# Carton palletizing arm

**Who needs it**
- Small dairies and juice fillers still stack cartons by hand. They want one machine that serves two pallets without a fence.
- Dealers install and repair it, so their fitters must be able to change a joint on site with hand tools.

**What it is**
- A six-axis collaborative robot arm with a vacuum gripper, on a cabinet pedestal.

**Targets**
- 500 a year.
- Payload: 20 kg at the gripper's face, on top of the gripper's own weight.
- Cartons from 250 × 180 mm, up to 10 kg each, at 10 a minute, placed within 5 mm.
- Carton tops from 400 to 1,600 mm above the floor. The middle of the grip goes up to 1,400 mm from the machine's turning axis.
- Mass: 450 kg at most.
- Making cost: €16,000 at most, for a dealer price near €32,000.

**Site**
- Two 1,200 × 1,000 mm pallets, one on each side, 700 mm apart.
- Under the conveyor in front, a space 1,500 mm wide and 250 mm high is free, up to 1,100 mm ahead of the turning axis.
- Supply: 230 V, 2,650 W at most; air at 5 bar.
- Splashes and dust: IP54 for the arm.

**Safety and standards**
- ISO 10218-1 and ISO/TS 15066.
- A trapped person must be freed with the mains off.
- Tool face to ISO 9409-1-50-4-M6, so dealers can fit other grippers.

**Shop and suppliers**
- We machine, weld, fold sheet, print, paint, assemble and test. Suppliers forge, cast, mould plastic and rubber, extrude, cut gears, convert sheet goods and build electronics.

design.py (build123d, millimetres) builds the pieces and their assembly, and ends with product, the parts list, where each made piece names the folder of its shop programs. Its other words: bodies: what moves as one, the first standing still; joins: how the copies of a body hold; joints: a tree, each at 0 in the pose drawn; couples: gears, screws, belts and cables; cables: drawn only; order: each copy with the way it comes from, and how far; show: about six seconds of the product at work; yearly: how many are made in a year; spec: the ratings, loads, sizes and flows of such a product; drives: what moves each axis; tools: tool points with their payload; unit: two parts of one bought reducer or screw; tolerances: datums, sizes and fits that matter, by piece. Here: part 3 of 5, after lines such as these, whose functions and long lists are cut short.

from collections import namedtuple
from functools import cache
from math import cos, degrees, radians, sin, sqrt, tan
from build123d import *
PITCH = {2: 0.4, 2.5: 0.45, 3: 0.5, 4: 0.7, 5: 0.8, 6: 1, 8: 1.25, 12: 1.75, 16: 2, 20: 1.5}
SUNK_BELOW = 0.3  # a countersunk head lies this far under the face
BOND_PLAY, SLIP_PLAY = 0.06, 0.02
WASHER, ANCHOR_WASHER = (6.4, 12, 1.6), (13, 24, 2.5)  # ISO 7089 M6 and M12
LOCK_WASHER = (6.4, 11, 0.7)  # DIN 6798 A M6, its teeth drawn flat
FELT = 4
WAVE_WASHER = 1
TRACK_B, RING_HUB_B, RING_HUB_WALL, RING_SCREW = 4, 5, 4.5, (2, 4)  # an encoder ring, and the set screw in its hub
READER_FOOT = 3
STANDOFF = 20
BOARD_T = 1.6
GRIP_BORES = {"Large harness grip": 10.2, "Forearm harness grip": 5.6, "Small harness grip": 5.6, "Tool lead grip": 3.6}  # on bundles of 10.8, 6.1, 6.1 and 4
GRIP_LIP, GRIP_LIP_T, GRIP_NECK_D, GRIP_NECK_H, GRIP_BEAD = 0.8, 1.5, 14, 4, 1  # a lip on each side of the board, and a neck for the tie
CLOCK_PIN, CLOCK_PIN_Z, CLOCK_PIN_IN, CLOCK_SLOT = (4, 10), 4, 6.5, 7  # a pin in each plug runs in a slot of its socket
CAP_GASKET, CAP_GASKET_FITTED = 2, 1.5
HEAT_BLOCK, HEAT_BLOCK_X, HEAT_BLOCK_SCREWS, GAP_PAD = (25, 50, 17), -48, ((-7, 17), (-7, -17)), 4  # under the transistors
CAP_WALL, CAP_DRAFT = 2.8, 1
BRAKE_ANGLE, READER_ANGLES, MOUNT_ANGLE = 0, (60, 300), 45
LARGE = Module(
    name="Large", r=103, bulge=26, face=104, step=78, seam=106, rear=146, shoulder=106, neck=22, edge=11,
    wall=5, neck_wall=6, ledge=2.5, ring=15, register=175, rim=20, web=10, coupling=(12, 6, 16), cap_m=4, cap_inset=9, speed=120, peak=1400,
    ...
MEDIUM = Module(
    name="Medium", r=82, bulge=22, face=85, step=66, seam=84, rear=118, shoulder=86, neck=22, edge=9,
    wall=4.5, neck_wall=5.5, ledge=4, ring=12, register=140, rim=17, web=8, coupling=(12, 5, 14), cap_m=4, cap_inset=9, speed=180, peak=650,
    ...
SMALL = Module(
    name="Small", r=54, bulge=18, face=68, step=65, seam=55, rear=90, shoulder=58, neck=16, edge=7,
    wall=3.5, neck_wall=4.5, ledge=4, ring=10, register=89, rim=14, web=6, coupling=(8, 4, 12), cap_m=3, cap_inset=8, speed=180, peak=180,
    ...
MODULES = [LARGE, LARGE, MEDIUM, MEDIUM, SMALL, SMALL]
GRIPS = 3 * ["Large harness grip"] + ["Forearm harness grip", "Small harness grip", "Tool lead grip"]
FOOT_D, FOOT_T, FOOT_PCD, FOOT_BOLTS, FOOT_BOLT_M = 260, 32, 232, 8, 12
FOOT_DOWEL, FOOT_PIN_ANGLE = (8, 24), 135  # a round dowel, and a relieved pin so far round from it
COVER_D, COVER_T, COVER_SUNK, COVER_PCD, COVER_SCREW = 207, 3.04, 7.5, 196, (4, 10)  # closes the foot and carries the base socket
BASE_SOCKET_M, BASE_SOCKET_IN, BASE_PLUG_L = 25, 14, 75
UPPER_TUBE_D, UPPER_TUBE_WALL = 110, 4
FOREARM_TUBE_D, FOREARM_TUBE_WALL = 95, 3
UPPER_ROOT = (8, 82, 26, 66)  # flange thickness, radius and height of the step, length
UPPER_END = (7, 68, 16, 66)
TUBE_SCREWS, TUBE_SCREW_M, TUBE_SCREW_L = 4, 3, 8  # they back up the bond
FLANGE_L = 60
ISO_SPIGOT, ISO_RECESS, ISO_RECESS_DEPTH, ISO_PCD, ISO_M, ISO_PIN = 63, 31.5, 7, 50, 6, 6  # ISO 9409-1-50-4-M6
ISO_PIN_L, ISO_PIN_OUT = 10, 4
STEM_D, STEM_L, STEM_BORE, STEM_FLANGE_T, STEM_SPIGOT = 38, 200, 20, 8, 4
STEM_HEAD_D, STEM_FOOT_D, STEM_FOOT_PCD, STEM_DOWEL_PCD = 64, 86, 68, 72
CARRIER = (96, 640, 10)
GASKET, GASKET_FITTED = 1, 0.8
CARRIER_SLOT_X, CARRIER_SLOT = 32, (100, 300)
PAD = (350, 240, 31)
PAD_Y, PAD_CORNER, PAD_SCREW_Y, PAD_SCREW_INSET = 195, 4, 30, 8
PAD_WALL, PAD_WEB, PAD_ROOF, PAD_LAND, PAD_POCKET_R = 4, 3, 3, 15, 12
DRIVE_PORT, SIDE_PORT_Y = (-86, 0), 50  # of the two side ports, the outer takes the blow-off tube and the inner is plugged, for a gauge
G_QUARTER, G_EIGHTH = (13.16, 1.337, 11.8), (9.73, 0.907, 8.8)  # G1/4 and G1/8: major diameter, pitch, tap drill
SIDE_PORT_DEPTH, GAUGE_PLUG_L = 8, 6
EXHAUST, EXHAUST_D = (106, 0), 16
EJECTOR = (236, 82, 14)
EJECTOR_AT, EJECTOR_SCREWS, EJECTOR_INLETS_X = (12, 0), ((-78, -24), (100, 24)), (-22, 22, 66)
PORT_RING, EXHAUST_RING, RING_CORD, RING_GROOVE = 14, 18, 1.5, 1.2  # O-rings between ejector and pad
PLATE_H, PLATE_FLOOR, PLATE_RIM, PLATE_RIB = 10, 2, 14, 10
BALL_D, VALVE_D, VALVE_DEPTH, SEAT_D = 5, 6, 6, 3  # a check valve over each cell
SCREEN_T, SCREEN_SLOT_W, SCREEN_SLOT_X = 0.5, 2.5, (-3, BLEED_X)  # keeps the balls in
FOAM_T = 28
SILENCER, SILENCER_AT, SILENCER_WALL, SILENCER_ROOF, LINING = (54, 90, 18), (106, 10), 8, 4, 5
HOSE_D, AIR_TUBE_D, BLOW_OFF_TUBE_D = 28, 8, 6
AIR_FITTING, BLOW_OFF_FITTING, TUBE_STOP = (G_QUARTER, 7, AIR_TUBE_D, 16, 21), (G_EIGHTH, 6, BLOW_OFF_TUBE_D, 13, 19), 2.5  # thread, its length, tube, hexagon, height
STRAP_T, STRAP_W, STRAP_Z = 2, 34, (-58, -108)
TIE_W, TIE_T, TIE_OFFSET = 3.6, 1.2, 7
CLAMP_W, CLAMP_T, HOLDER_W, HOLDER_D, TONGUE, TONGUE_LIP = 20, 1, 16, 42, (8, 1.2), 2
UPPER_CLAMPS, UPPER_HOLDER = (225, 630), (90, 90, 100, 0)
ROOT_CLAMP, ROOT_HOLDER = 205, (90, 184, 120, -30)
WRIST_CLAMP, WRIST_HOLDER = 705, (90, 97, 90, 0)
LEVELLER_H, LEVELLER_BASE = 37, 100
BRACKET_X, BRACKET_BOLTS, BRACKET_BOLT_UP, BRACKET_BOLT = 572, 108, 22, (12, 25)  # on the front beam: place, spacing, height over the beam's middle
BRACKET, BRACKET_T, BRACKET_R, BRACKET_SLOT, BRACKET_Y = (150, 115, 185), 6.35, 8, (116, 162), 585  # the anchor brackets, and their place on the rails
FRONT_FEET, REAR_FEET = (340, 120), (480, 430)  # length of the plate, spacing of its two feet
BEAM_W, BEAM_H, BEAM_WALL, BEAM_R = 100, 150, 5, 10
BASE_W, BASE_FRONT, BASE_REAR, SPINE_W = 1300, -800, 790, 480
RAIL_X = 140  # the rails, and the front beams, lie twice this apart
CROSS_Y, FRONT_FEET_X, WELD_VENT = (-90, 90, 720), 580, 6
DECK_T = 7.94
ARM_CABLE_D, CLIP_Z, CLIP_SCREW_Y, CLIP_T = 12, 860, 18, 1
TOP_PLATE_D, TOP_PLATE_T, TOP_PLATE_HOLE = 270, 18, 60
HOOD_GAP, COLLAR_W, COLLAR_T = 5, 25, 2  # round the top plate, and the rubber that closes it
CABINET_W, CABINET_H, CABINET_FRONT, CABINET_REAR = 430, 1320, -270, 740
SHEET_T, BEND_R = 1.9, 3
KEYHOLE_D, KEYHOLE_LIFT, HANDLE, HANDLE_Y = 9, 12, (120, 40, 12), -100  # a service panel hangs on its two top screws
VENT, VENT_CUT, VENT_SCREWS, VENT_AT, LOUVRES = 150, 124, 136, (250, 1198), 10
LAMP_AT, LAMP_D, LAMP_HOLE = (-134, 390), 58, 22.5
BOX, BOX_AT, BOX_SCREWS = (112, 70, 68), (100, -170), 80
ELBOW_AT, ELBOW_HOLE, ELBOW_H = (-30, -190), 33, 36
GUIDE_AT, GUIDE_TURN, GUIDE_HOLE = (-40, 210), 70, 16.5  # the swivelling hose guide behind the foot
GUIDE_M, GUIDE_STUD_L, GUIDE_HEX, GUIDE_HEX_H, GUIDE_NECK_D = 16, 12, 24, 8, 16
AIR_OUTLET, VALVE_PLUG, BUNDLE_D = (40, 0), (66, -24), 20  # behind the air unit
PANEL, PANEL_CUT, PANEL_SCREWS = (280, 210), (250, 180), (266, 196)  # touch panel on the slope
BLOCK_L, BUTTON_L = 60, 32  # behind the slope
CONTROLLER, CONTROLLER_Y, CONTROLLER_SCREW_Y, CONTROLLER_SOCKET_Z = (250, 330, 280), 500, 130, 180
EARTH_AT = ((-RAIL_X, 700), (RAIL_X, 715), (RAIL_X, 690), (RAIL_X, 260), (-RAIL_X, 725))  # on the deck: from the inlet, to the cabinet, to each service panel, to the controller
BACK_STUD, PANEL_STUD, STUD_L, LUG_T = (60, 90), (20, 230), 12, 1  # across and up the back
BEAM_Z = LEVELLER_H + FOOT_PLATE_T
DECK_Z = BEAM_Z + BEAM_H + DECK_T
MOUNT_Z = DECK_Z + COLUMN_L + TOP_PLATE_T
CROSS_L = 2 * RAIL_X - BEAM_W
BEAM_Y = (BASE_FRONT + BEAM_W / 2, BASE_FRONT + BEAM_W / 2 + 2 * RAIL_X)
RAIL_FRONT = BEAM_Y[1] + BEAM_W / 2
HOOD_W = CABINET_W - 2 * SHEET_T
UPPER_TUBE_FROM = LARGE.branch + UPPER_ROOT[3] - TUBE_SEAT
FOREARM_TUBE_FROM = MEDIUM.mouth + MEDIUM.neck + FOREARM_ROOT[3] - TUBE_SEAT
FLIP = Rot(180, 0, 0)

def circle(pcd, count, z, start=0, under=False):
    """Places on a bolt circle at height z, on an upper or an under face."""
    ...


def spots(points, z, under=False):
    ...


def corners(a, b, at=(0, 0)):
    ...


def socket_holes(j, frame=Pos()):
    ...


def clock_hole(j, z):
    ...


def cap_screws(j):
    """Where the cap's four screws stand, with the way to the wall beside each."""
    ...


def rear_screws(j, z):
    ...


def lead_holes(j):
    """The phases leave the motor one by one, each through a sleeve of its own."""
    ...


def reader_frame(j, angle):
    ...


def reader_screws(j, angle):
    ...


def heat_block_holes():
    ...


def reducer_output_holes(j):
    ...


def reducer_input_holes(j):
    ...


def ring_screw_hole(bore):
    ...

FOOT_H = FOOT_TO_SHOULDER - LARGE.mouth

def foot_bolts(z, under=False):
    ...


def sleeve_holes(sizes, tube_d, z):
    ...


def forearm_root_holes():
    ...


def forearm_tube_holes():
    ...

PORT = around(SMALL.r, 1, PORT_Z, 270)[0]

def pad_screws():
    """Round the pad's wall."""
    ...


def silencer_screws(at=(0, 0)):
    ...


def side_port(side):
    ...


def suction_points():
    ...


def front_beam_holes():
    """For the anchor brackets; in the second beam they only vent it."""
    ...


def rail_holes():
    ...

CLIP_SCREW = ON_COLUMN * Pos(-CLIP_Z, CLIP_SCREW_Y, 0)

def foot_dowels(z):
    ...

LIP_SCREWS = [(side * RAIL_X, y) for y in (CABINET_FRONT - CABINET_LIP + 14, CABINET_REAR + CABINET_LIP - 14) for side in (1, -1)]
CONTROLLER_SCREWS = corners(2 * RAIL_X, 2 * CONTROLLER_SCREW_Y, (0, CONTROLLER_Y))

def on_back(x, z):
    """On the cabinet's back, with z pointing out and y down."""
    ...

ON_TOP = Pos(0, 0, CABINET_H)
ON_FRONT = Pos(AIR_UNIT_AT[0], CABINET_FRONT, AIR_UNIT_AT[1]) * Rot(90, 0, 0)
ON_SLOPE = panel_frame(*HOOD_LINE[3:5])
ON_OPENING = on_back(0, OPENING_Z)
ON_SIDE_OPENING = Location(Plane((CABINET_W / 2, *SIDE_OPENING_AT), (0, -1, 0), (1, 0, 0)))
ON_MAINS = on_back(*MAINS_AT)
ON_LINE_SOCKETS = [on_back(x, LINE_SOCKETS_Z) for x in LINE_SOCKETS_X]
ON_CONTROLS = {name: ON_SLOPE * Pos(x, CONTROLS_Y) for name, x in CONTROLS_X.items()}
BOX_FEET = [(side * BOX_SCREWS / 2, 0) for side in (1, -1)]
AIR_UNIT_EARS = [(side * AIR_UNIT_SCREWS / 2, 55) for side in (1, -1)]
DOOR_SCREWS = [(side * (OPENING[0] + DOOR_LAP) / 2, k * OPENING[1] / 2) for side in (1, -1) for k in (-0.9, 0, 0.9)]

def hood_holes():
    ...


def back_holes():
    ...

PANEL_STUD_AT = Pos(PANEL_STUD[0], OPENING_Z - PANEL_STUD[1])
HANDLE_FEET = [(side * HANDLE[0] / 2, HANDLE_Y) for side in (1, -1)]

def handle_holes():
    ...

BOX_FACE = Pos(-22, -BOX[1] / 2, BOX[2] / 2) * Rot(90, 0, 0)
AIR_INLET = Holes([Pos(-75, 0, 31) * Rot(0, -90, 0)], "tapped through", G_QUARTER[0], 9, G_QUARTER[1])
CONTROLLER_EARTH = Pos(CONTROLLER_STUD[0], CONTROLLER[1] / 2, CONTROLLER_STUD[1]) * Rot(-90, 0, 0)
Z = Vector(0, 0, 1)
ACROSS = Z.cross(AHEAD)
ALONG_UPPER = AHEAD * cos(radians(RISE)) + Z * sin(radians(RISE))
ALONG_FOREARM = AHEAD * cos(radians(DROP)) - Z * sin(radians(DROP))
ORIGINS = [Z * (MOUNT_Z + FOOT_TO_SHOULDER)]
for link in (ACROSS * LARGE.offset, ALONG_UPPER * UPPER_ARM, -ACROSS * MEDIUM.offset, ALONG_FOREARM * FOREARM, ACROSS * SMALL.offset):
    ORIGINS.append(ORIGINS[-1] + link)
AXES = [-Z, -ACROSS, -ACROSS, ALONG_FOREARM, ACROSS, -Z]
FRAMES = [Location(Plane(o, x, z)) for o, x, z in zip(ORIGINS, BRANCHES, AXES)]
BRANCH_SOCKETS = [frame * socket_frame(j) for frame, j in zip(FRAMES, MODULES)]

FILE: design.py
FOOT_AT = Location(Plane(Z * (MOUNT_Z + FOOT_H), (0, 1, 0), -Z))
FOREARM_ROOT_AT = FRAMES[3] * Pos(0, 0, MEDIUM.mouth)
FLANGE_AT = Location(Plane(ORIGINS[5] - Z * SMALL.mouth, (1, 0, 0), -Z))
OUTPUT_SOCKETS = [FOOT_AT, BRANCH_SOCKETS[0], BRANCH_SOCKETS[3], FOREARM_ROOT_AT, BRANCH_SOCKETS[5], FLANGE_AT]
OUTPUT_FRAMES = [socket * Pos(0, 0, -j.mouth) for socket, j in zip(OUTPUT_SOCKETS, MODULES)]
UPPER_FRAME = FRAMES[1] * Rot(0, 90, 0)
UPPER_ROOT_AT, UPPER_END_AT, FOREARM_END_AT = (BRANCH_SOCKETS[k] * FLIP for k in (1, 2, 4))
TOOL = Pos(ORIGINS[5] - Z * (SMALL.mouth + FLANGE_L))
PAD_TOP = -STEM_L - CARRIER[2]
PLATE_UNDER = -PAD[2] - GASKET_FITTED - PLATE_H
FOAM_UNDER = PLATE_UNDER - SCREEN_T - FOAM_T
PAD_SIDES = (-1, 1)
PADS = [TOOL * Pos(0, side * PAD_Y, PAD_TOP) for side in PAD_SIDES]
CABINET = Pos(0, 0, DECK_Z)
SUNK = Pos(0, 0, -SUNK_BELOW)

LINKS = ["pedestal", "shoulder", "upper arm", "elbow", "forearm", "wrist", "tool"]
AXIS_NAMES = ["J1 base", "J2 shoulder", "J3 elbow", "J4 forearm roll", "J5 wrist pitch", "J6 flange"]
HOUSING_LINK = ["shoulder", "upper arm", "upper arm", "elbow", "forearm", "wrist"]
OUTPUT_LINK = ["pedestal", "shoulder", "elbow", "forearm", "wrist", "tool"]
ROTOR_LINK = [f"J{k + 1} rotor" for k in range(6)]

LOCKED = tuple(f"{kind} screw" for kind in ("reducer", "output", "rotor", "rear flange", "brake", "coupling", "reader", "ring", "board", "heat block", "cover", "tube", "stem", "pad", "ejector", "plate", "silencer")) + ("foot bolt",)
COPIES = {}  # piece: [(body, place), ...]


def locked(piece):
    """Screws that turn or shake with the arm are set with thread lock; not those of the caps, whose plastic it would crack."""
    return f"{piece}, thread lock" if piece.lower().endswith(LOCKED) else piece


def place(piece, body, *places):
    """Notes copies of a piece, and gives their names."""
    piece = locked(piece)
    known = COPIES.setdefault(piece, [])
    known += [(body, p) for p in places]
    return [f"{piece}-{len(known) - len(places) + k + 1}" for k in range(len(places))]


def copies(piece, shape):
    return [p * shape for _, p in COPIES[locked(piece)]]


def place_module(k):
    """All copies of one joint, by the short names of their pieces."""
    j, names = MODULES[k], {}
    gear, at = j.gear, lambda z: [Pos(0, 0, z)]
    board_mounts = lambda z: circle(2 * j.board.mount, 4, z, MOUNT_ANGLE, under=True)
    deck, brake, board = Pos(0, 0, j.z_deck), Pos(0, 0, j.z_brake) * FLIP, Pos(0, 0, j.z_board) * FLIP
    motor_ring, output_ring = Pos(0, 0, j.z_shaft_end), Pos(0, 0, j.z_output_ring) * FLIP
    fixed = {
        "housing": at(0), "motor case": at(0), "rear flange": at(0), "reducer case": at(j.z_gear), "stator": at(j.z_stack), "windings": at(j.z_stack),
        "reducer screw": circle(gear.pcd, gear.n, j.z_gear + gear.flange), "rear flange screw": rear_screws(j, j.z_brake),
        "lead sleeve": [p * FLIP for p in lead_holes(j).places],
        "bearing outer ring": at(j.z_bearing - j.bearing.width), "wave washer": at(j.z_bearing - j.bearing.width - WAVE_WASHER),
        "brake": [brake], "brake screw": circle(j.brake.pcd, 3, j.z_deck, BRAKE_ANGLE, under=True), "encoder plate": [deck],
        "motor encoder reader": [deck * reader_frame(j, READER_ANGLES[0]) * FLIP], "output encoder reader": [deck * reader_frame(j, READER_ANGLES[1]) * FLIP],
        "cap gasket": at(-j.seam - CAP_GASKET), "cap": [Pos(0, 0, -j.seam - CAP_GASKET_FITTED) * FLIP],
        "cap screw": [Pos(0, 0, -j.seam - CAP_GASKET_FITTED - CAP_WALL) * p * FLIP for p in cap_screws(j)]}
    shared = {
        "Reader screw": [Pos(0, 0, j.z_deck - READER_FOOT) * p * FLIP for angle in READER_ANGLES for p in reader_screws(j, angle)],
        "Standoff": board_mounts(j.z_deck), "Board screw": board_mounts(j.z_board - BOARD_T), f"{j.board.name} drive board": [board],
        "Grip tie": [board * Pos(0, 0, BOARD_T + GRIP_LIP_T + GRIP_NECK_H / 2)]}
    if j.heat_block:
        block = deck * Pos(HEAT_BLOCK_X, 0) * FLIP
        shared |= {"Heat block": [block], "Gap pad": [block * Pos(0, 0, HEAT_BLOCK[2])], "Heat block screw": [block * p * SUNK for p in heat_block_holes()[0].places]}
    turning = {
        "reducer input": at(j.z_gear), "rotor shaft": at(0), "rotor": at(j.z_stack), "rotor screw": circle(gear.in_pcd, 6, j.z_input - j.hub, under=True),
        "bearing inner ring": at(j.z_bearing - j.bearing.width), "brake hub": [brake], "brake disc": [brake],
        "tube bearing outer ring": at(j.z_shaft_end), "motor encoder ring": [motor_ring]}
    output = {
        "reducer output": at(j.z_gear), "output flange": at(j.mouth), "output screw": circle(gear.out_pcd, gear.out_n, j.tube_top),
        "cable tube": at(0), "tube bearing inner ring": at(j.z_shaft_end), "dust seal": at(j.mouth - FELT)}
    for parts, body, frame in ((fixed, HOUSING_LINK[k], FRAMES[k]), (turning, ROTOR_LINK[k], FRAMES[k]), (output, OUTPUT_LINK[k], OUTPUT_FRAMES[k])):
        for part, places in parts.items():
            names[part] = place(f"{j.name} {part}", body, *[frame * p for p in places])
    for piece, places in shared.items():
        names[piece.removeprefix(f"{j.board.name} ").lower()] = place(piece, HOUSING_LINK[k], *[FRAMES[k] * p for p in places])
    names["harness grip"] = place(GRIPS[k], HOUSING_LINK[k], *[FRAMES[k] * board * Rot(0, 0, turn) for turn in (0, 180)])
    # The output ring's screw faces the bulge, where a ball-ended driver reaches it
    names["output encoder ring"] = place(f"{j.name} output encoder ring", OUTPUT_LINK[k], FRAMES[k] * output_ring)
    for part, body, ring, bore in (("motor", ROTOR_LINK[k], motor_ring, j.motor_ring_bore), ("output", OUTPUT_LINK[k], output_ring, j.output_ring_bore)):
        names[f"{part} ring screw"] = place("Ring screw", body, FRAMES[k] * ring * ring_screw_hole(bore).places[0] * Pos(0, 0, RING_SCREW[1] - RING_HUB_WALL - SLIP_PLAY / 2))
    return names


def place_coupling(j, socket, body):
    """The radial screws of one socket, and the band that covers them."""
    places = [socket * p * SUNK for p in socket_holes(j).places]
    return place(f"{j.name} coupling screw", body, *places), place(f"{j.name} band", body, socket)


def place_clock_pin(j, socket, body):
    return place("Clocking pin", body, socket * clock_hole(j, CLOCK_PIN_Z).places[0] * Pos(0, 0, -CLOCK_PIN_IN))[0]


def place_pad(pad, side):
    on = lambda piece, *places: place(piece, "tool", *[pad * p for p in places])
    silencer, fixing = Pos(*SILENCER_AT), corners(2 * CARRIER_SLOT_X, 2 * PAD_SCREW_Y)
    return {"body": on("Pad body", Pos()), "ejector": on("Ejector", Pos(0, 0, -PAD_LAND)),
            "rings": on("Port O-ring", Pos(*DRIVE_PORT, -PAD_LAND - RING_GROOVE / 2)) + on("Exhaust O-ring", Pos(*EXHAUST, -PAD_LAND - RING_GROOVE / 2)),
            "ejector screw": on("Ejector screw", *spots(EJECTOR_SCREWS, -PAD_LAND - EJECTOR[2], under=True)),
            "gasket": on("Pad gasket", Pos(0, 0, -PAD[2] - GASKET)), "plate": on("Suction plate", Pos(0, 0, PLATE_UNDER)),
            "plate screw": on("Plate screw", *spots(pad_screws(), PLATE_UNDER + SUNK_BELOW, under=True)),
            "balls": on("Valve ball", *spots(suction_points(), PLATE_UNDER + sqrt(BALL_D ** 2 - SCREEN_SLOT_W ** 2) / 2)), "screen": on("Ball screen", Pos(0, 0, PLATE_UNDER - SCREEN_T)),
            "foam": on("Suction foam", Pos(0, 0, FOAM_UNDER)), "fitting": on("Push-in fitting", Pos(*DRIVE_PORT)) + on("Blow-off fitting", Pos(*side_port(side))),
            "plug": on("Gauge plug", Pos(*side_port(-side))), "silencer foam": on("Silencer foam", silencer * Pos(0, 0, SILENCER[2] - SILENCER_ROOF - LINING)), "silencer": on("Silencer cover", silencer),
            "silencer screw": on("Silencer screw", *spots(silencer_screws(SILENCER_AT), SILENCER[2] - SUNK_BELOW)),
            "washer": on("Pad washer", *spots(fixing, CARRIER[2])), "screw": on("Pad screw", *spots(fixing, CARRIER[2] + WASHER[2]))}


def holder_frame(frame, z, sizes):
    return frame * Pos(0, 0, z - (CLAMP_W + HOLDER_W) / 2) * Rot(0, 0, sizes[1])


def place_clamp(name, body, frame, z, sizes):
    return place(f"{name} band clamp", body, frame * Pos(0, 0, z) * Rot(0, 0, sizes[0])) + place(f"{name} hose holder", body, holder_frame(frame, z, sizes))


JOINT = [place_module(k) for k in range(6)]
OUTPUT_COUPLING = [place_coupling(MODULES[k], OUTPUT_SOCKETS[k], OUTPUT_LINK[k]) for k in range(6)]
TUBE_COUPLING = {k: place_coupling(MODULES[k], BRANCH_SOCKETS[k], HOUSING_LINK[k]) for k in (1, 2, 4)}
OUTPUT_PINS = [place_clock_pin(MODULES[k], OUTPUT_SOCKETS[k], OUTPUT_LINK[k]) for k in range(6)]
TUBE_PINS = [place_clock_pin(MODULES[k], BRANCH_SOCKETS[k], HOUSING_LINK[k]) for k in TUBE_COUPLING]

# arm
place("Foot", "pedestal", FOOT_AT)
DOWEL_AT, PIN_AT = foot_dowels(MOUNT_Z - FOOT_DOWEL[1] / 2)
place("Foot dowel", "pedestal", DOWEL_AT)
place("Foot pin", "pedestal", PIN_AT * Rot(0, 0, FOOT_PIN_ANGLE / 2))
COVER_AT = FOOT_AT * Pos(0, 0, FOOT_H - COVER_SUNK)
BASE_SOCKET_AT = COVER_AT * Pos(0, 0, COVER_T)
place("Base cover", "pedestal", COVER_AT)
COVER_SCREWS = place("Cover screw", "pedestal", *[COVER_AT * p for p in circle(COVER_PCD, 4, COVER_T)])
place("Base socket", "pedestal", BASE_SOCKET_AT)
place("Base socket nut", "pedestal", COVER_AT)
place("Base plug", "pedestal", BASE_SOCKET_AT)
FOOT_WASHERS = place("Foot washer", "pedestal", *foot_bolts(MOUNT_Z + FOOT_T))
FOOT_SCREWS = place("Foot bolt", "pedestal", *foot_bolts(MOUNT_Z + FOOT_T + ANCHOR_WASHER[2]))
place("Upper arm root", "upper arm", UPPER_ROOT_AT)
place("Upper arm tube", "upper arm", UPPER_FRAME * Pos(0, 0, UPPER_TUBE_FROM))
place("Upper arm end", "upper arm", UPPER_END_AT)
place("Forearm root", "forearm", FOREARM_ROOT_AT)
FOREARM_TUBE_AT = FRAMES[3] * Pos(0, 0, FOREARM_TUBE_FROM)
place("Forearm tube", "forearm", FOREARM_TUBE_AT)
place("Forearm end", "forearm", FOREARM_END_AT)
UPPER_TUBE_SCREWS = place("Tube screw", "upper arm", *[at * p * SUNK for at, sizes in ((UPPER_ROOT_AT, UPPER_ROOT), (UPPER_END_AT, UPPER_END)) for p in sleeve_holes(sizes, UPPER_TUBE_D, 0).places])
FOREARM_TUBE_SCREWS = place("Tube screw", "forearm", *[FOREARM_ROOT_AT * p * SUNK for p in forearm_root_holes()[1].places], *[FOREARM_TUBE_AT * p * SUNK for p in forearm_tube_holes()[1].places])
CLAMPS = [place_clamp("Upper arm", "upper arm", UPPER_FRAME, z, UPPER_HOLDER) for z in UPPER_CLAMPS]
CLAMPS += [place_clamp("Elbow", "forearm", FRAMES[3], ROOT_CLAMP, ROOT_HOLDER), place_clamp("Wrist", "forearm", FRAMES[3], WRIST_CLAMP, WRIST_HOLDER)]

# tool
place("Tool flange", "tool", FLANGE_AT)
place("Tool socket", "tool", FLANGE_AT * PORT)
place("Stem pin", "tool", TOOL * Pos(ISO_PCD / 2, 0, -ISO_PIN_L / 2) * Rot(0, 0, 90))  # it slides into the flange, and bears only round the axis
place("Stem", "tool", TOOL)
FLANGE_SCREWS = place("Stem screw", "tool", *[TOOL * p for p in circle(ISO_PCD, 4, -STEM_FLANGE_T, 45, under=True)])
CARRIER_SCREWS = place("Stem screw", "tool", *[TOOL * p for p in circle(STEM_FOOT_PCD, 4, STEM_FLANGE_T - STEM_L)])
place("Carrier", "tool", TOOL * Pos(0, 0, PAD_TOP))
CARRIER_DOWELS = place("Tool dowel", "tool", *[TOOL * p for p in circle(STEM_DOWEL_PCD, 2, ISO_PIN_OUT - ISO_PIN_L - STEM_L, 45)])
PAD_PARTS = [place_pad(pad, side) for pad, side in zip(PADS, PAD_SIDES)]
STRAPS = place("Hose strap", "tool", *[TOOL * Pos(0, 0, z) for z in STRAP_Z])
TIES = place("Cable tie", "tool", *[TOOL * Pos(0, 0, z + side * TIE_OFFSET) for z in STRAP_Z for side in (1, -1)])

# base
ALONG_X, ALONG_Y = Rot(0, 0, 90) * Rot(90, 0, 0), Rot(-90, 0, 0)
BEAM_MID = BEAM_Z + BEAM_H / 2
BEAMS_AT = [Pos(-BASE_W / 2, y, BEAM_MID) * ALONG_X for y in BEAM_Y]
RAILS_AT = [Pos(side * RAIL_X, RAIL_FRONT, BEAM_MID) * ALONG_Y * Rot(0, 0, 180 * (side < 0)) for side in (-1, 1)]
BEAMS, RAILS = place("Front beam", "pedestal", *BEAMS_AT), place("Rail", "pedestal", *RAILS_AT)
BRACKETS = place("Anchor bracket", "pedestal", *[Pos(side * BRACKET_X, BASE_FRONT) for side in (-1, 1)], *[Pos(side * (RAIL_X + BEAM_W / 2), BRACKET_Y) * Rot(0, 0, 90 * side) for side in (-1, 1)])
BRACKET_HOLES = {tube: [at * p for p in holes[0].places] for tube, at, holes in zip([BEAMS[0], *RAILS], [BEAMS_AT[0], *RAILS_AT], (front_beam_holes(), rail_holes(), rail_holes()))}
WELD_NUTS = {tube: place("Weld nut", "pedestal", *[p * Pos(0, 0, -BEAM_WALL) * FLIP for p in holes]) for tube, holes in BRACKET_HOLES.items()}
BRACKET_WASHERS, BRACKET_FIXING = (place(piece, "pedestal", *[p * Pos(0, 0, z) for holes in BRACKET_HOLES.values() for p in holes])
                                   for piece, z in (("Bracket washer", BRACKET_T), ("Bracket bolt", BRACKET_T + ANCHOR_WASHER[2])))
CROSS = place("Cross member", "pedestal", *[Pos(-CROSS_L / 2, y, BEAM_MID) * ALONG_X for y in CROSS_Y])
TIE_BEAMS = place("Cross member", "pedestal", *[Pos(side * RAIL_X, BEAM_Y[0] + BEAM_W / 2, BEAM_MID) * ALONG_Y for side in (-1, 1)])
FEET = [("Front", FRONT_FEET, Pos(side * FRONT_FEET_X, sum(BEAM_Y) / 2) * Rot(0, 0, 90)) for side in (-1, 1)] + [("Rear", REAR_FEET, Pos(0, CROSS_Y[-1]))]
FOOT_PLATES = [name for end, _, at in FEET for name in place(f"{end} foot plate", "pedestal", at * Pos(0, 0, LEVELLER_H))]
LEVELLERS = place("Levelling foot", "pedestal", *[at * Pos(side * feet[1] / 2, 0, 0) for _, feet, at in FEET for side in (1, -1)])
PLUGS = place("Tube plug", "pedestal", *[Pos(side * BASE_W / 2, y, BEAM_MID) * Rot(0, 0, 90 * side) * Rot(90, 0, 0) for y in BEAM_Y for side in (-1, 1)],
              *[Pos(side * RAIL_X, BASE_REAR, BEAM_MID) * ALONG_Y for side in (-1, 1)])
place("Deck", "pedestal", Pos(0, 0, DECK_Z - DECK_T))
place("Column", "pedestal", CABINET)
place("Top plate", "pedestal", Pos(0, 0, MOUNT_Z - TOP_PLATE_T))

# cabinet
place("Cabinet hood", "pedestal", CABINET)
place("Cabinet back", "pedestal", CABINET)
SIDES = [place(piece, "pedestal", CABINET * Pos(x, 0, 0) * ALONG_X)[0] for piece, x in (("Cabinet side", -CABINET_W / 2), ("Cabinet access side", HOOD_W / 2))]
VENTS_AT = [CABINET * Pos(side * CABINET_W / 2, *VENT_AT) * Rot(0, 0, 90 * side) * Rot(90, 0, 0) for side in (-1, 1)]
FANS = place("Filter fan", "pedestal", *VENTS_AT)
FAN_SCREWS = place("Fan screw", "pedestal", *[at * p for at in VENTS_AT for p in spots(corners(VENT_SCREWS, VENT_SCREWS), 9 - SUNK_BELOW)])
place("Touch panel", "pedestal", CABINET * ON_SLOPE)
PANEL_FIXING = place("Panel screw", "pedestal", *[CABINET * ON_SLOPE * p for p in spots(corners(*PANEL_SCREWS), 7 - SUNK_BELOW)])
DOORS_AT = [CABINET * ON_OPENING, CABINET * ON_SIDE_OPENING]
DOORS = place("Service panel", "pedestal", *DOORS_AT)
DOOR_FIXING = [place("Cabinet screw", "pedestal", *[at * p for p in spots(DOOR_SCREWS, SHEET_T)]) for at in DOORS_AT]
HANDLES = place("Handle", "pedestal", *[at * Pos(0, HANDLE_Y, SHEET_T) for at in DOORS_AT])
HANDLE_FIXING = [place("Handle screw", "pedestal", *[at * p for p in spots(HANDLE_FEET, 0, under=True)]) for at in DOORS_AT]
LAMP, ELBOW, STOP_BOX = (CABINET * ON_TOP * Pos(*at) for at in (LAMP_AT, ELBOW_AT, BOX_AT))
INSIDE = Pos(0, 0, -SHEET_T)
place("Dome lamp", "pedestal", LAMP)
place("Lamp nut", "pedestal", LAMP * INSIDE)
place("Hose elbow", "pedestal", ELBOW)
place("Elbow nut", "pedestal", ELBOW * INSIDE)
GUIDE = CABINET * ON_TOP * Pos(*GUIDE_AT) * Rot(0, 0, GUIDE_TURN)
place("Hose guide swivel", "pedestal", GUIDE)
place("Hose guide clip", "pedestal", GUIDE)
place("Hose guide nut", "pedestal", GUIDE * INSIDE)
place("Stop box", "pedestal", STOP_BOX)
place("Stop bezel", "pedestal", STOP_BOX * BOX_FACE)
place("Emergency stop button", "pedestal", STOP_BOX * BOX_FACE * Pos(4, 4, 8))
BOX_FIXING = place("Cabinet screw", "pedestal", *[STOP_BOX * p for p in spots(BOX_FEET, -SHEET_T, under=True)])
place("Air unit", "pedestal", CABINET * ON_FRONT)
place("Regulator knob", "pedestal", CABINET * ON_FRONT * Pos(-38, 35, 31) * Rot(-90, 0, 0))
AIR_FIXING = place("Cabinet screw", "pedestal", *[CABINET * ON_FRONT * p for p in spots(AIR_UNIT_EARS, 3)])
GROMMETS = place("Grommet", "pedestal", *[at * Pos(0, 0, -SHEET_T - 1.5) for at in (STOP_BOX, CABINET * ON_FRONT * Pos(*VALVE_PLUG))])
SUPPLY_FITTING = place("Push-in fitting", "pedestal", CABINET * ON_FRONT * AIR_INLET.places[0])
place("Cable clip", "pedestal", CABINET * CLIP_SCREW)
place("Clip screw", "pedestal", CABINET * CLIP_SCREW * Pos(0, 0, 2 * CLIP_T))
CONTROLS = [[place(piece, "pedestal", CABINET * ON_CONTROLS[name] * side)[0] for piece, side in ((front, Pos()), (behind, INSIDE))] for name, front, behind in (
    ("main switch", "Main switch handle", "Main switch"), ("joint selector", "Joint selector knob", "Joint selector"),
    ("brake release", "Brake release button", "Button nut"), ("reset", "Reset button", "Button nut"), ("panel stop", "Panel stop button", "Panel stop contacts"))]
LINE_SOCKETS = place("Line socket", "pedestal", *[CABINET * at for at in ON_LINE_SOCKETS])
LINE_NUTS = place("Line socket nut", "pedestal", *[CABINET * at * INSIDE for at in ON_LINE_SOCKETS])
place("Mains inlet", "pedestal", CABINET * ON_MAINS)
place("Inlet nut", "pedestal", CABINET * ON_MAINS * INSIDE)
place("Column collar", "pedestal", CABINET * ON_TOP * INSIDE * Pos(0, 0, -COLLAR_T))
CLINCH_NUTS = {sheet: place("Clinch nut", "pedestal", *[p * INSIDE * FLIP for p in places]) for sheet, places in (
    ("Cabinet hood-1", [CABINET * p for p in hood_holes()[0].places]), ("Cabinet back-1", [CABINET * p for p in back_holes()[0].places]),
    *[(side, [at * p for p in spots(corners(VENT_SCREWS, VENT_SCREWS), 0)]) for side, at in zip(SIDES, VENTS_AT)])}
CLINCH_NUTS[SIDES[1]] += place("Clinch nut", "pedestal", *[DOORS_AT[1] * p * INSIDE * FLIP for p in spots(DOOR_SCREWS, 0)])
# The coat is masked under every earth lug.
DECK_LUGS_AT = [CABINET * Pos(x, y) * Rot(0, 0, 90 if x > 0 else -90) for x, y in EARTH_AT]
SHEET_LUGS_AT = [CABINET * at * Rot(0, 180, 0) for at in (on_back(*BACK_STUD) * INSIDE, ON_OPENING * PANEL_STUD_AT, ON_SIDE_OPENING * PANEL_STUD_AT)]
CONTROLLER_AT = CABINET * Pos(0, CONTROLLER_Y, 0)
STUD_LUGS_AT = SHEET_LUGS_AT + [CONTROLLER_AT * CONTROLLER_EARTH]
DECK_LUGS, STUD_LUGS = (place("Earth lug", "pedestal", *places) for places in (DECK_LUGS_AT, STUD_LUGS_AT))
DECK_WASHERS, STUD_WASHERS = (place("Earth washer", "pedestal", *[at * Pos(0, 0, LUG_T) for at in places]) for places in (DECK_LUGS_AT, STUD_LUGS_AT))
EARTH_SCREWS = place("Earth screw", "pedestal", *[at * Pos(0, 0, LUG_T + LOCK_WASHER[2]) for at in DECK_LUGS_AT])
EARTH_STUDS = place("Earth stud", "pedestal", *[at * INSIDE for at in SHEET_LUGS_AT])
EARTH_NUTS = place("Earth nut", "pedestal", *[at * Pos(0, 0, LUG_T + LOCK_WASHER[2]) for at in STUD_LUGS_AT])
ON_STUDS = list(zip(STUD_LUGS, STUD_WASHERS, EARTH_NUTS))
place("Controller", "pedestal", CONTROLLER_AT)
CONTROLLER_FIXING = place("Controller screw", "pedestal", *[CABINET * p for p in spots(CONTROLLER_SCREWS, 3)])
LIP_FIXING = place("Lip screw", "pedestal", *[CABINET * p for p in spots(LIP_SCREWS, SHEET_T)])

# ================================================================ order of assembly
WHERE = {f"{piece}-{k + 1}": at for piece, known in COPIES.items() for k, (_, at) in enumerate(known)}


def xyz(vector):
    return [round(v, 4) for v in vector]


def outward(name):
    """The way that a copy's own z points."""
    return Plane(WHERE[name]).z_dir


def put(names, way=None, travel=0):
    names = [names] if isinstance(names, str) else names
    return {"put": names} if way is None else {"put": names, "from": xyz(way), "travel": travel}


def each(names, travel=40):
    """Screws and plugs, each along its own axis; those that point one way share a step."""
    ways = {}
    for name in names:
        ways.setdefault(tuple(round(v, 3) + 0 for v in outward(name)), []).append(name)
    return [put(group, outward(group[0]), travel) for group in ways.values()]


def group(name, *steps):
    return {"group": name, "steps": list(steps)}


def couple_up(coupling):
    """The band is a closed ring: it is stretched over the neighbour's barrel first, and slid over the screws last"""
    screws, band = coupling
    return each(screws) + [{"put": band, "in_place": "opened"}]


def module_order(k):
    """The cable tube's bearing is pressed in while the bare rotor shaft stands on the anvil."""
    n, tag, front = JOINT[k], f"J{k + 1}", AXES[k]
    back = lambda *parts: put([name for part in parts for name in n[part]], -front, 260)
    ahead = lambda *parts: put([name for part in parts for name in n[part]], front, 260)
    return [group(f"{tag} stator", put(n["motor case"]), ahead("stator", "windings")),
            group(f"{tag} shaft", put(n["rotor shaft"]), back("tube bearing inner ring", "tube bearing outer ring")),
            group(f"{tag} drive", put(n["reducer case"] + n["reducer output"] + n["reducer input"]), put(f"@{tag} shaft", -front, 260), back("rotor screw"), back("rotor"),
                  put(f"@{tag} stator", -front, 260), back("bearing inner ring", "bearing outer ring"), back("wave washer"), back("rear flange"), back("rear flange screw"), back("lead sleeve"),
                  back("brake hub"), back("brake", "brake disc"), back("motor encoder ring"), *each(n["motor ring screw"], 10), back("encoder plate"), back("brake screw")),
            group(f"{tag} output", put(n["output flange"]), back("cable tube"), *each([OUTPUT_PINS[k]]), back("dust seal")),
            group(tag, put(n["housing"]), put(f"@{tag} drive", front, 260), ahead("reducer screw"), put(f"@{tag} output", front, 260), ahead("output screw"),
                  back("output encoder ring"), *each(n["output ring screw"], 10), back("motor encoder reader"), back("output encoder reader"), back("reader screw"), back("standoff"),
                  *[back(part) for part in ("heat block", "heat block screw", "gap pad") if part in n], back("drive board"), back("board screw"))]


def close_up(k):
    """A joint stays open until its links are coupled and both harnesses are drawn in and plugged."""
    n = JOINT[k]
    return [*[put(half, -AXES[k], 60) for half in n["harness grip"]], {"put": n["grip tie"], "in_place": "tied"}, *[put(n[part], -AXES[k], 60) for part in ("cap gasket", "cap", "cap screw")]]


def nut_order(tube, *ways):
    """Weld nuts go in through a tube's ends before the base is welded; the deeper one first."""
    steps = [(WHERE[nut].position.dot(way), {"put": [nut], "path": [xyz(outward(nut) * 15), xyz(way * 300)]}) for nut, way in zip(WELD_NUTS[tube], ways)]
    return group(tube.lower(), put(tube), *[step for _, step in sorted(steps, key=lambda s: s[0])])


def door_order(k):
    out, name = outward(DOORS[k]), DOORS[k].lower()
    return [group(name, put(DOORS[k]), put(EARTH_STUDS[k + 1], out, 20), *[put(part, -out, 20) for part in ON_STUDS[k + 1]], put(HANDLES[k], out, 20), put(HANDLE_FIXING[k], -out, 20)),
            put(f"@{name}", out, 60), put(DOOR_FIXING[k], out, 40)]


def pad_order(k):
    n = PAD_PARTS[k]
    return group(f"pad {k + 1}", put(n["body"]), *[put(n[part], -Z, 60) for part in ("rings", "ejector", "ejector screw", "gasket", "plate", "plate screw", "balls", "screen", "foam")],
                 put(n["fitting"] + n["plug"], Z, 60), put(f"@silencer {k + 1}", Z, 60), put(n["silencer screw"], Z, 60))


def silencer_order(k):
    return group(f"silencer {k + 1}", put(PAD_PARTS[k]["silencer"]), put(PAD_PARTS[k]["silencer foam"], -Z, 30))


def sheet_order(sheet, *studs):
    """Nuts and studs are pressed into a sheet before it is welded."""
    return group(sheet.lower(), put(sheet), *each(CLINCH_NUTS[sheet], 10), *[put(stud, Y, 20) for stud in studs])


X, Y = Vector(1, 0, 0), Vector(0, 1, 0)
ORDER = [
    nut_order(RAILS[0], Y, Y), nut_order(RAILS[1], Y, Y), nut_order(BEAMS[0], -X, -X, X, X),
    put("@rail-1"), put(CROSS, X, 400), put("@rail-2", X, 200), put(BEAMS[1], -Y, 200), put(TIE_BEAMS, -Y, 300), put("@front beam-1", -Y, 200),
    put(FOOT_PLATES, -Z, 30), put("Deck-1", Z, 50), group("column", put("Column-1"), put("Top plate-1", Z, 50)), put("@column", Z, 50),
    put(LEVELLERS, -Z, 110), *each(PLUGS), put(BRACKETS[:2], -Y, 40), put(BRACKETS[2], -X, 80), put(BRACKETS[3], X, 80), *each(BRACKET_WASHERS), *each(BRACKET_FIXING),
    put("Cable clip-1", X, 40), put("Clip screw-1", X, 40), *[put(parts, Z, 30) for parts in (DECK_LUGS, DECK_WASHERS, EARTH_SCREWS)],
    put("Controller-1", Z, 50), put(CONTROLLER_FIXING, Z, 300), *[put(part, Y, 20) for part in ON_STUDS[3]],
    sheet_order("Cabinet hood-1"), sheet_order("Cabinet back-1", EARTH_STUDS[0]), sheet_order(SIDES[0]), sheet_order(SIDES[1]),

    group("cabinet", put("@cabinet hood-1"), put("@cabinet back-1", Y, 100), put("@cabinet side-1", -X, 50), put("@cabinet access side-1", X, 50),
          put("Column collar-1", -Z, 1360), *[{"put": [name], "path": [[0, -30, 0], [0, 0, -140]]} for name in ON_STUDS[0]],
          *each(FANS, 80), *each(FAN_SCREWS), *each(["Touch panel-1"], 80), *each(PANEL_FIXING),
          put("Dome lamp-1", Z, 60), put("Lamp nut-1", -Z, 1360), put("Hose elbow-1", Z, 60), put("Elbow nut-1", -Z, 1360),
          put(["Hose guide swivel-1", "Hose guide clip-1"], Z, 60), put("Hose guide nut-1", -Z, 1360),
          put(["Stop box-1", "Stop bezel-1", "Emergency stop button-1"], Z, 60), put(BOX_FIXING, -Z, 1360),
          put(GROMMETS[0], -Z, 1360), {"put": GROMMETS[1:], "path": [[0, 30, 0], [0, 0, -710]]},
          *[step for front, behind in CONTROLS for step in (*each([front], 60), {"put": [behind], "path": [xyz(outward(behind) * -60), [0, 0, -1160]]})],
          put(["Air unit-1", "Regulator knob-1"], -Y, 60), put(AIR_FIXING, -Y, 100), *each(SUPPLY_FITTING),
          put(["Mains inlet-1", *LINE_SOCKETS], Y, 60), {"put": ["Inlet nut-1", *LINE_NUTS], "path": [[0, -30, 0], [0, 0, -120]]}),
    put("@cabinet", Z, 1360), put(LIP_FIXING, Z, 40),
    group("base cover", put("Base cover-1"), put("Base socket-1", -Z, 30), put("Base socket nut-1", Z, 30)),
    group("foot", put("Foot-1"), put("@base cover", -Z, 40), put(COVER_SCREWS, -Z, 30)),
    put(["Foot dowel-1", "Foot pin-1"], Z, 40), put("@foot", Z, 60), put(FOOT_WASHERS, Z, 150), put(FOOT_SCREWS, Z, 150), {"put": ["Base plug-1"], "path": [[0, 0, -85], [300, 0, 0]]},
    *door_order(0), *door_order(1),
    *[step for k in range(6) for step in module_order(k)],
    put("@J1", Z, 60), *couple_up(OUTPUT_COUPLING[0]),
    put("@J2", ACROSS, 60), *couple_up(OUTPUT_COUPLING[1]),
    group("upper tube", put("Upper arm tube-1"), put(CLAMPS[0], -ALONG_UPPER, 150), put(CLAMPS[1], ALONG_UPPER, 150),
          put("Upper arm root-1", -ALONG_UPPER, 80), put("Upper arm end-1", ALONG_UPPER, 80), *each(UPPER_TUBE_SCREWS), *each(TUBE_PINS[:2])),
    put("@upper tube", ALONG_UPPER, 60), *couple_up(TUBE_COUPLING[1]),
    put("@J3", ALONG_UPPER, 60), *couple_up(TUBE_COUPLING[2]),
    put("@J4", -ACROSS, 60), *couple_up(OUTPUT_COUPLING[2]),
    group("forearm tube", put("Forearm tube-1"), put(CLAMPS[2], -ALONG_FOREARM, 150), put(CLAMPS[3], ALONG_FOREARM, 150),
          put("Forearm root-1", -ALONG_FOREARM, 80), put("Forearm end-1", ALONG_FOREARM, 80), *each(FOREARM_TUBE_SCREWS), *each(TUBE_PINS[2:])),
    put("@forearm tube", ALONG_FOREARM, 60), *couple_up(OUTPUT_COUPLING[3]),
    put("@J5", ALONG_FOREARM, 60), *couple_up(TUBE_COUPLING[4]),
    put("@J6", ACROSS, 60), *couple_up(OUTPUT_COUPLING[4]),
    group("flange", put("Tool flange-1"), *each(["Tool socket-1"])),
    put("@flange", -Z, 60), *couple_up(OUTPUT_COUPLING[5]), *[step for k in range(6) for step in close_up(k)],
    group("stem", put("Stem-1"), put("Stem pin-1", Z, 30)), put("@stem", -Z, 40), *[{"put": [name], "path": [[0, 0, -30], xyz((WHERE[name].position - TOOL.position - Z * -STEM_FLANGE_T) * 4)]} for name in FLANGE_SCREWS],
    silencer_order(0), pad_order(0), silencer_order(1), pad_order(1),
    group("pads", put("Carrier-1"), put(CARRIER_DOWELS, Z, 30), *[step for k, n in enumerate(PAD_PARTS) for step in (put(f"@pad {k + 1}", -Z, 60), put(n["washer"], Z, 40), put(n["screw"], Z, 40))]),
    put("@pads", -Z, 60), *[{"put": [name], "path": [[0, 0, 30], xyz((WHERE[name].position - TOOL.position - Z * (STEM_FLANGE_T - STEM_L)) * 4)]} for name in CARRIER_SCREWS],
    {"put": STRAPS, "in_place": "wound"}, {"put": TIES, "in_place": "tied"}]

# ================================================================ joins
JOINS = []
for n in JOINT:
    JOINS += [[name, n[b][0], how] for a, b, how in (
        ("stator", "motor case", "glue"), ("rotor", "rotor shaft", "glue"), ("tube bearing outer ring", "rotor shaft", "press"), ("bearing inner ring", "rotor shaft", "press"),
        ("brake hub", "rotor shaft", "press"), ("cable tube", "output flange", "press"), ("dust seal", "output flange", "glue"),
        ("lead sleeve", "rear flange", "press"), ("harness grip", "drive board", "press"), ("grip tie", "harness grip", "tie"), ("gap pad", "heat block", "glue")) for name in n.get(a, ())]
# MIG fillets on base and column, TIG seams on the cabinet
# Under the column the deck is welded to both sides of the rails and of the two cross members, all round the bay between them
JOINS += [[a, b, "weld"] for a, b in
          [(c, r) for c in CROSS for r in RAILS] + [(r, BEAMS[1]) for r in RAILS] + [(t, b) for t in TIE_BEAMS for b in BEAMS] + [("Deck-1", b) for b in BEAMS + RAILS + CROSS[:2]] +
          [(p, b) for p in FOOT_PLATES[:2] for b in BEAMS] + [(FOOT_PLATES[2], r) for r in RAILS] + [("Column-1", "Deck-1"), ("Top plate-1", "Column-1")] +
          [(s, p) for s in SIDES for p in ("Cabinet hood-1", "Cabinet back-1")] + [("Cabinet back-1", "Cabinet hood-1")] + [(nut, tube) for tube, nuts in WELD_NUTS.items() for nut in nuts]]
JOINS += [[plug, tube, "press"] for plug, tube in zip(PLUGS, [BEAMS[0], BEAMS[0], BEAMS[1], BEAMS[1], *RAILS])]
# The dowels are m6 in H7, a light drive fit drawn at its nominal size, and sit in blind holes
JOINS += [["Foot dowel-1", "Top plate-1", "press"], ["Foot pin-1", "Top plate-1", "press"], ["Stem pin-1", "Stem-1", "press"]] + [[pin, "Carrier-1", "press"] for pin in CARRIER_DOWELS]
JOINS += [[pin, plug, "press"] for pin, plug in zip(OUTPUT_PINS + TUBE_PINS, [n["output flange"][0] for n in JOINT] + ["Upper arm root-1", "Upper arm end-1", "Forearm end-1"])]
JOINS += [[f"{link} {end}-1", f"{link} tube-1", "glue"] for link in ("Upper arm", "Forearm") for end in ("root", "end")]
JOINS += [[clamp[0], tube, "clamp"] for clamp, tube in zip(CLAMPS, 2 * ["Upper arm tube-1"] + 2 * ["Forearm tube-1"])]
JOINS += [[grommet, "Cabinet hood-1", "press"] for grommet in GROMMETS] + [["Column collar-1", "Cabinet hood-1", "glue"]]
JOINS += [[nut, sheet, "press"] for sheet, nuts in CLINCH_NUTS.items() for nut in nuts] + [[stud, sheet, "press"] for stud, sheet in zip(EARTH_STUDS, ("Cabinet back-1", *DOORS))]
JOINS += [[n[a][0], n[b][0], "glue"] for n in PAD_PARTS for a, b in (("screen", "plate"), ("foam", "screen"), ("silencer foam", "silencer"))]
# The straps close by hook and loop, the ties by their ratchets
JOINS += [[strap, "Stem-1", "tie"] for strap in STRAPS] + [[tie, STRAPS[k // 2], "tie"] for k, tie in enumerate(TIES)]

# ================================================================ pieces
SILVER, DARK, WHITE, BLACK = "#c4c8cc paint", "#55555b paint", "#d6d6d0 paint", "#1e1f22 paint"
AL = "aluminium 6061-T6"


def threads(*patterns):
    return [{"male": False, "d": h.d, "pitch": h.pitch or PITCH[h.d], "from": xyz(p.position), "to": xyz((p * Pos(0, 0, -h.depth)).position)}
            for h in patterns if h.kind.startswith("tapped") for p in h.places]


def thread(d, pitch, start, end, male=True):
    return [{"male": male, "d": d, "pitch": pitch, "from": [0, 0, start], "to": [0, 0, end]}]


def made(name, material, finish):
    return {name: {"folder": name.lower().replace(" ", "_").replace("-", "_"), "material": material, "finish": finish}}


def bought(name, what, material, finish, grams, **more):
    return {name: {"bought": what, "material": material, "finish": finish, "grams": grams, **more}}


def screw(name, standard, m, length):
    return {locked(name): {"bought": f"{standard} M{m}x{length}"}}


def module_pieces(j):
    gear, motor, brake, s = j.gear, j.motor, j.brake, j.name
    reducer = f"strain wave reducer, high-torque cup set {j.cup.size}, {j.cup.ratio} to 1, {j.cup.rated} N m, in a sealed unit with crossed roller bearing; flange, hollow input and output pattern to drawing"
    drive = f"frameless torque motor {motor.od} x {motor.stack}, 48 V, {motor.torque} N m, {motor.peak} N m peak, {motor.rpm} rpm"
    bearing, tube_bearing = (f"thin section ball bearing {b.bore} x {b.od} x {b.width}" for b in (j.bearing, j.tube_bearing))
    holding = f"spring-applied brake {brake.torque} N m, 48 V 12 W, disc floating on a splined hub with H7 bore, {brake.od} x {brake.length}"
    encoders = [f"magnetic encoder ring on a hub, and reader {j.ring_d}, {kind}" for kind in ("incremental 16 bit", "absolute 19 bit")]
    return (made(f"{s} housing", "aluminium A356", SILVER) | made(f"{s} cap", "PC-ABS", SILVER) | made(f"{s} cap gasket", "rubber EPDM", "#a8acb0 rubber")
            | made(f"{s} motor case", AL, "aluminium") | made(f"{s} rear flange", AL, "aluminium") | made(f"{s} rotor shaft", "steel C45", "steel")
            | made(f"{s} cable tube", AL, "aluminium") | made(f"{s} output flange", "aluminium 7075-T6", "aluminium") | made(f"{s} encoder plate", AL, "aluminium")
            | made(f"{s} dust seal", "felt", "grey felt") | made(f"{s} band", "TPU", "#c4c8cc plastic")
            | bought(f"{s} reducer case", reducer, "alloy steel", "grey steel", gear.grams[0])
            | bought(f"{s} reducer output", reducer, "bearing steel", "bright steel", gear.grams[1], threads=threads(reducer_output_holes(j)))
            | bought(f"{s} reducer input", reducer, "alloy steel", "bright steel", gear.grams[2], threads=threads(reducer_input_holes(j)))
            | bought(f"{s} stator", drive, "laminated silicon steel", "steel", motor.grams[0]) | bought(f"{s} windings", drive, "copper, potted", "copper", motor.grams[1])
            | bought(f"{s} rotor", drive, "steel ring with neodymium magnets", "nickel", motor.grams[2])
            | bought(f"{s} bearing inner ring", bearing, "bearing steel", "ground steel", j.bearing.grams / 2) | bought(f"{s} bearing outer ring", bearing, "bearing steel", "ground steel", j.bearing.grams / 2)
            | bought(f"{s} tube bearing inner ring", tube_bearing, "bearing steel", "ground steel", j.tube_bearing.grams / 2)
            | bought(f"{s} tube bearing outer ring", tube_bearing, "bearing steel", "ground steel", j.tube_bearing.grams / 2)
            | bought(f"{s} wave washer", f"wave spring washer for a {j.bearing.od} mm bearing, 2.5 high when free", "spring steel", "blackened steel", 2)
            | bought(f"{s} brake", holding, "mild steel S235", "zinc steel", brake.grams[0]) | bought(f"{s} brake disc", holding, "steel with linings", "black linings", brake.grams[1])
            | bought(f"{s} brake hub", holding, "steel C45", "blackened steel", brake.grams[2])
            | bought(f"{s} lead sleeve", f"silicone cable sleeve, bore {j.lead}", "silicone", "black rubber", 0.2)
            | bought(f"{s} motor encoder ring", encoders[0], "steel", "blackened steel", j.ring_d * 0.9, threads=threads(ring_screw_hole(j.motor_ring_bore)))
            | bought(f"{s} motor encoder reader", encoders[0], "PBT", "black plastic", 4)
            | bought(f"{s} output encoder ring", encoders[1], "steel", "blackened steel", j.ring_d * 1.2, threads=threads(ring_screw_hole(j.output_ring_bore)))
            | bought(f"{s} output encoder reader", encoders[1], "PBT", "black plastic", 6)
            | screw(f"{s} reducer screw", "ISO4762", gear.m, j.gear_screw) | screw(f"{s} output screw", "ISO4762", gear.out_m, j.output_screw)
            | screw(f"{s} rotor screw", "ISO4762", gear.in_m, j.hub_screw) | screw(f"{s} rear flange screw", "ISO4762", *j.rear_screws[1:])
            | screw(f"{s} brake screw", "ISO4762", brake.m, brake.screw) | screw(f"{s} cap screw", "ISO4762", j.cap_m, 12) | screw(f"{s} coupling screw", "ISO10642", *j.coupling[1:]))


def clamp_pieces(name, tube_d, sizes):
    unit = f"hose holder clip for {HOSE_D} mm conduit, reach {sizes[2]}, with T-bolt band clamp {tube_d}"
    return bought(f"{name} band clamp", unit, "stainless steel 304", "stainless steel", 90) | bought(f"{name} hose holder", unit, "PA6", "black plastic", 30)


STOP_UNIT = "emergency stop station, two NC contacts, 24 V"
HOSE_GUIDE = f"swivelling hose holder clip for {HOSE_D} mm conduit, on a stud M{GUIDE_M} x 1.5"
PANEL_STOP = "emergency stop button 22 mm, 40 mm head, twist release, two NC contacts, 24 V"
MAIN_SWITCH = "main switch, two poles, 230 V 25 A, for a 22 mm hole, with padlockable handle"
JOINT_SELECTOR = "rotary cam switch for a 22 mm hole, off and six positions, 24 V"
BASE_CONNECTOR = "keyed circular connector, 2 power contacts 60 V 50 A and 8 signal contacts"
AIR_UNIT = "filter regulator 0.8 MPa with four solenoid valves 24 V (two bistable) and two vacuum switches"
PIECES = (module_pieces(LARGE) | module_pieces(MEDIUM) | module_pieces(SMALL)
          | made("Large drive board", "FR4", "green") | made("Small drive board", "FR4", "green")
          | made("Heat block", AL, "aluminium") | screw("Heat block screw", "ISO10642", 3, 20)
          | bought("Gap pad", f"thermal gap pad {HEAT_BLOCK[0]} x {HEAT_BLOCK[1]} x {GAP_PAD}, 5 W/m K, self-adhesive", "silicone", "grey rubber", 15)
          | screw("Reader screw", "ISO4762", 2.5, 6) | screw("Board screw", "ISO4762", 3, 6) | screw("Ring screw", "ISO4026", *RING_SCREW) | {"Clocking pin": {"bought": "ISO2338 {}x{}".format(*CLOCK_PIN)}}
          | {name: piece for grip in GRIP_BORES for name, piece in made(grip, "rubber EPDM", "black rubber").items()} | bought("Grip tie", "cable tie 2.5 x 100", "PA6", "white plastic", 0.3)
          | bought("Foot pin", "relieved locating pin {} x {}".format(*FOOT_DOWEL), "hardened steel", "ground steel", 9)
          | made("Base cover", "aluminium 5052-H32", "aluminium") | screw("Cover screw", "ISO4762", *COVER_SCREW)
          | bought("Base socket", f"{BASE_CONNECTOR}, panel socket M25 x 1.5", "brass", "nickel", 70, threads=thread(BASE_SOCKET_M, 1.5, 0, -BASE_SOCKET_IN) + thread(27, 1, 3, 22))
          | bought("Base plug", f"{BASE_CONNECTOR}, cable plug", "brass", "nickel", 150, threads=thread(27, 1, 10, 22, False))
          | bought("Base socket nut", "lock nut M25 x 1.5", "brass", "nickel", 18, threads=thread(BASE_SOCKET_M, 1.5, 0, -5, False))
          | bought("Standoff", f"brass hexagon spacer M3, {STANDOFF} long, with stud", "brass", "brass", 4, threads=thread(3, 0.5, 0, -6) + thread(3, 0.5, STANDOFF, STANDOFF - 6, False))
          | made("Foot", AL, SILVER) | screw("Foot bolt", "ISO4762", FOOT_BOLT_M, 50) | {"Foot dowel": {"bought": "ISO2338 8x24"}, "Tool dowel": {"bought": f"ISO2338 {ISO_PIN}x{ISO_PIN_L}"}}
          | bought("Foot washer", "hardened washer M12, 13 x 24 x 2.5, 300 HV", "hardened steel", "zinc steel", 6)
          | made("Upper arm root", AL, DARK) | made("Upper arm tube", AL, DARK) | made("Upper arm end", AL, DARK)
          | made("Forearm root", AL, DARK) | made("Forearm tube", AL, "#706e74 paint") | made("Forearm end", AL, SILVER) | screw("Tube screw", "ISO10642", TUBE_SCREW_M, TUBE_SCREW_L)
          | clamp_pieces("Upper arm", UPPER_TUBE_D, UPPER_HOLDER) | clamp_pieces("Elbow", FOREARM_TUBE_D, ROOT_HOLDER) | clamp_pieces("Wrist", FOREARM_TUBE_D, WRIST_HOLDER)
          | made("Tool flange", AL, "aluminium") | bought("Tool socket", "circular connector M8 A, 4 pins, panel, front mount, 30 V 3 A, with sealing cap", "brass", "nickel", 8, threads=thread(8, 1, 0, -10))
          | made("Stem", AL, "aluminium") | bought("Stem pin", f"relieved locating pin {ISO_PIN} x {ISO_PIN_L}", "hardened steel", "ground steel", 2) | screw("Stem screw", "ISO4762", 6, 16) | made("Carrier", AL, "aluminium") | screw("Pad screw", "ISO4762", 6, 20)
          | {"Pad washer": {"bought": "ISO7089 M6"}, "Port O-ring": {"bought": f"ORING {PORT_RING}x{RING_CORD}"}, "Exhaust O-ring": {"bought": f"ORING {EXHAUST_RING}x{RING_CORD}"}}
          | made("Pad body", AL, "#c2beb4 paint") | made("Pad gasket", "rubber NBR", "#8a8884 rubber") | made("Suction plate", AL, "aluminium") | made("Suction foam", "foam", "black foam")
          | made("Ball screen", "PET", "white plastic") | bought("Valve ball", f"precision ball {BALL_D} mm, polypropylene", "PP", "white plastic", 0.06, rattles=True)
          | made("Silencer cover", AL, "aluminium") | made("Silencer foam", "foam", "black foam")
          | screw("Plate screw", "ISO10642", 4, 20) | screw("Ejector screw", "ISO4762", 4, 20) | screw("Silencer screw", "ISO10642", 3, 25)
          | bought("Ejector", "multi-stage vacuum ejector, 0.4 MPa, 180 l/min, -70 kPa, with non-return valve and filter", "PA6", "black plastic", 240)
          | bought("Push-in fitting", "push-in pneumatic fitting G1/4, 8 mm tube, straight, 10 bar", "brass", "nickel", 23, threads=thread(*G_QUARTER[:2], 0, -AIR_FITTING[1]))
          | bought("Blow-off fitting", "push-in pneumatic fitting G1/8, 6 mm tube, straight, 10 bar", "brass", "nickel", 14, threads=thread(*G_EIGHTH[:2], 0, -BLOW_OFF_FITTING[1]))
          | bought("Gauge plug", "headless screw plug G1/8, coated with sealant", "brass", "nickel", 3, threads=thread(*G_EIGHTH[:2], 0, -GAUGE_PLUG_L))
          | bought("Hose strap", "hook and loop strap 34 wide", "fabric", "black fabric", 8) | bought("Cable tie", "cable tie 3.6 x 250", "PA6", "white plastic", 1)
          | made("Front beam", "mild steel S235", BLACK) | made("Rail", "mild steel S235", BLACK) | made("Cross member", "mild steel S235", BLACK)
          | made("Front foot plate", "mild steel S235", BLACK) | made("Rear foot plate", "mild steel S235", BLACK)
          | made("Deck", "mild steel S235", BLACK) | made("Column", "mild steel S235", BLACK) | made("Top plate", "mild steel S235", BLACK)
          | bought("Levelling foot", f"steel machine foot with M16 spindle, {LEVELLER_BASE} mm base, 1500 kg", "zinc steel", "zinc steel", 680, threads=thread(16, 2, LEVELLER_H, LEVELLER_H + 100))
          | made("Anchor bracket", "mild steel S235", BLACK) | screw("Bracket bolt", "ISO4017", *BRACKET_BOLT) | {"Bracket washer": {"bought": "ISO7089 M12"}}
          | bought("Weld nut", "hexagon weld nut DIN 929 M12", "mild steel S235", "steel", 14, threads=thread(12, 1.75, 0, 10, False))
          | bought("Tube plug", "ribbed tube plug 150 x 100", "LDPE", "black plastic", 90)
          | made("Cabinet hood", "steel DC01", WHITE) | made("Cabinet back", "steel DC01", WHITE) | made("Cabinet side", "steel DC01", WHITE) | made("Service panel", "steel DC01", WHITE)
          | made("Cabinet access side", "steel DC01", WHITE) | screw("Handle screw", "ISO4762", 5, 10)
          | bought("Handle", f"bow handle, {HANDLE[0]} between M5 holes", "aluminium", "black paint", 52, threads=threads(handle_holes()))
          | made("Column collar", "rubber EPDM", "black rubber") | {"Clinch nut": {"bought": "CLINCH M4"}, "Earth stud": {"bought": f"STUD M6x{STUD_L}"}, "Earth nut": {"bought": "ISO4032 M6"}}
          | bought("Filter fan", "filter fan 150 x 150 with louvred grille, 24 V 5 W", "ABS", "#c8c8c6 plastic", 450)
          | bought("Touch panel", "touch panel 10 inch, 24 V 8 W", "PC-ABS", "dark grey plastic", 1100)
          | bought("Dome lamp", "signal lamp, dome 58 mm, LED, 24 V 1 W, green", "PC", "#3cf08c plastic", 60, threads=thread(22, 1.5, 0, -22))
          | bought("Lamp nut", "lock nut M22 x 1.5", "PA6", "black plastic", 3, threads=thread(22, 1.5, 0, -5, False))
          | bought("Hose elbow", "conduit elbow fitting M32 x 1.5 for 28 mm conduit", "PA6", "black plastic", 45, threads=thread(32, 1.5, 0, -12))
          | bought("Elbow nut", "lock nut M32 x 1.5", "PA6", "black plastic", 5, threads=thread(32, 1.5, 0, -5, False))
          | bought("Hose guide swivel", HOSE_GUIDE, "PA6", "black plastic", 7, threads=thread(GUIDE_M, 1.5, 0, -GUIDE_STUD_L)) | bought("Hose guide clip", HOSE_GUIDE, "PA6", "black plastic", 19)
          | bought("Hose guide nut", "lock nut M16 x 1.5", "PA6", "black plastic", 2, threads=thread(GUIDE_M, 1.5, 0, -5, False))
          | bought("Cable clip", f"P-clip for {ARM_CABLE_D} mm cable, M6", "zinc steel", "zinc steel", 9) | screw("Clip screw", "ISO4762", 6, 10)
          | bought("Main switch handle", MAIN_SWITCH, "PA6", "#d8262c plastic", 60, threads=thread(22, 1.5, 0, -14)) | bought("Main switch", MAIN_SWITCH, "PA6", "dark grey plastic", 110, threads=thread(22, 1.5, 0, -13, False))
          | bought("Panel stop button", PANEL_STOP, "PA6", "#d8262c plastic", 35, threads=thread(22, 1.5, 0, -14)) | bought("Panel stop contacts", PANEL_STOP, "PA6", "dark grey plastic", 45, threads=thread(22, 1.5, 0, -13, False))
          | bought("Joint selector knob", JOINT_SELECTOR, "PA6", "black plastic", 20, threads=thread(22, 1.5, 0, -14)) | bought("Joint selector", JOINT_SELECTOR, "PA6", "dark grey plastic", 90, threads=thread(22, 1.5, 0, -13, False))
          | bought("Reset button", "push button 22 mm, one NO contact, 24 V", "PA6", "#2a5fc0 plastic", 20, threads=thread(22, 1.5, 0, -BUTTON_L))
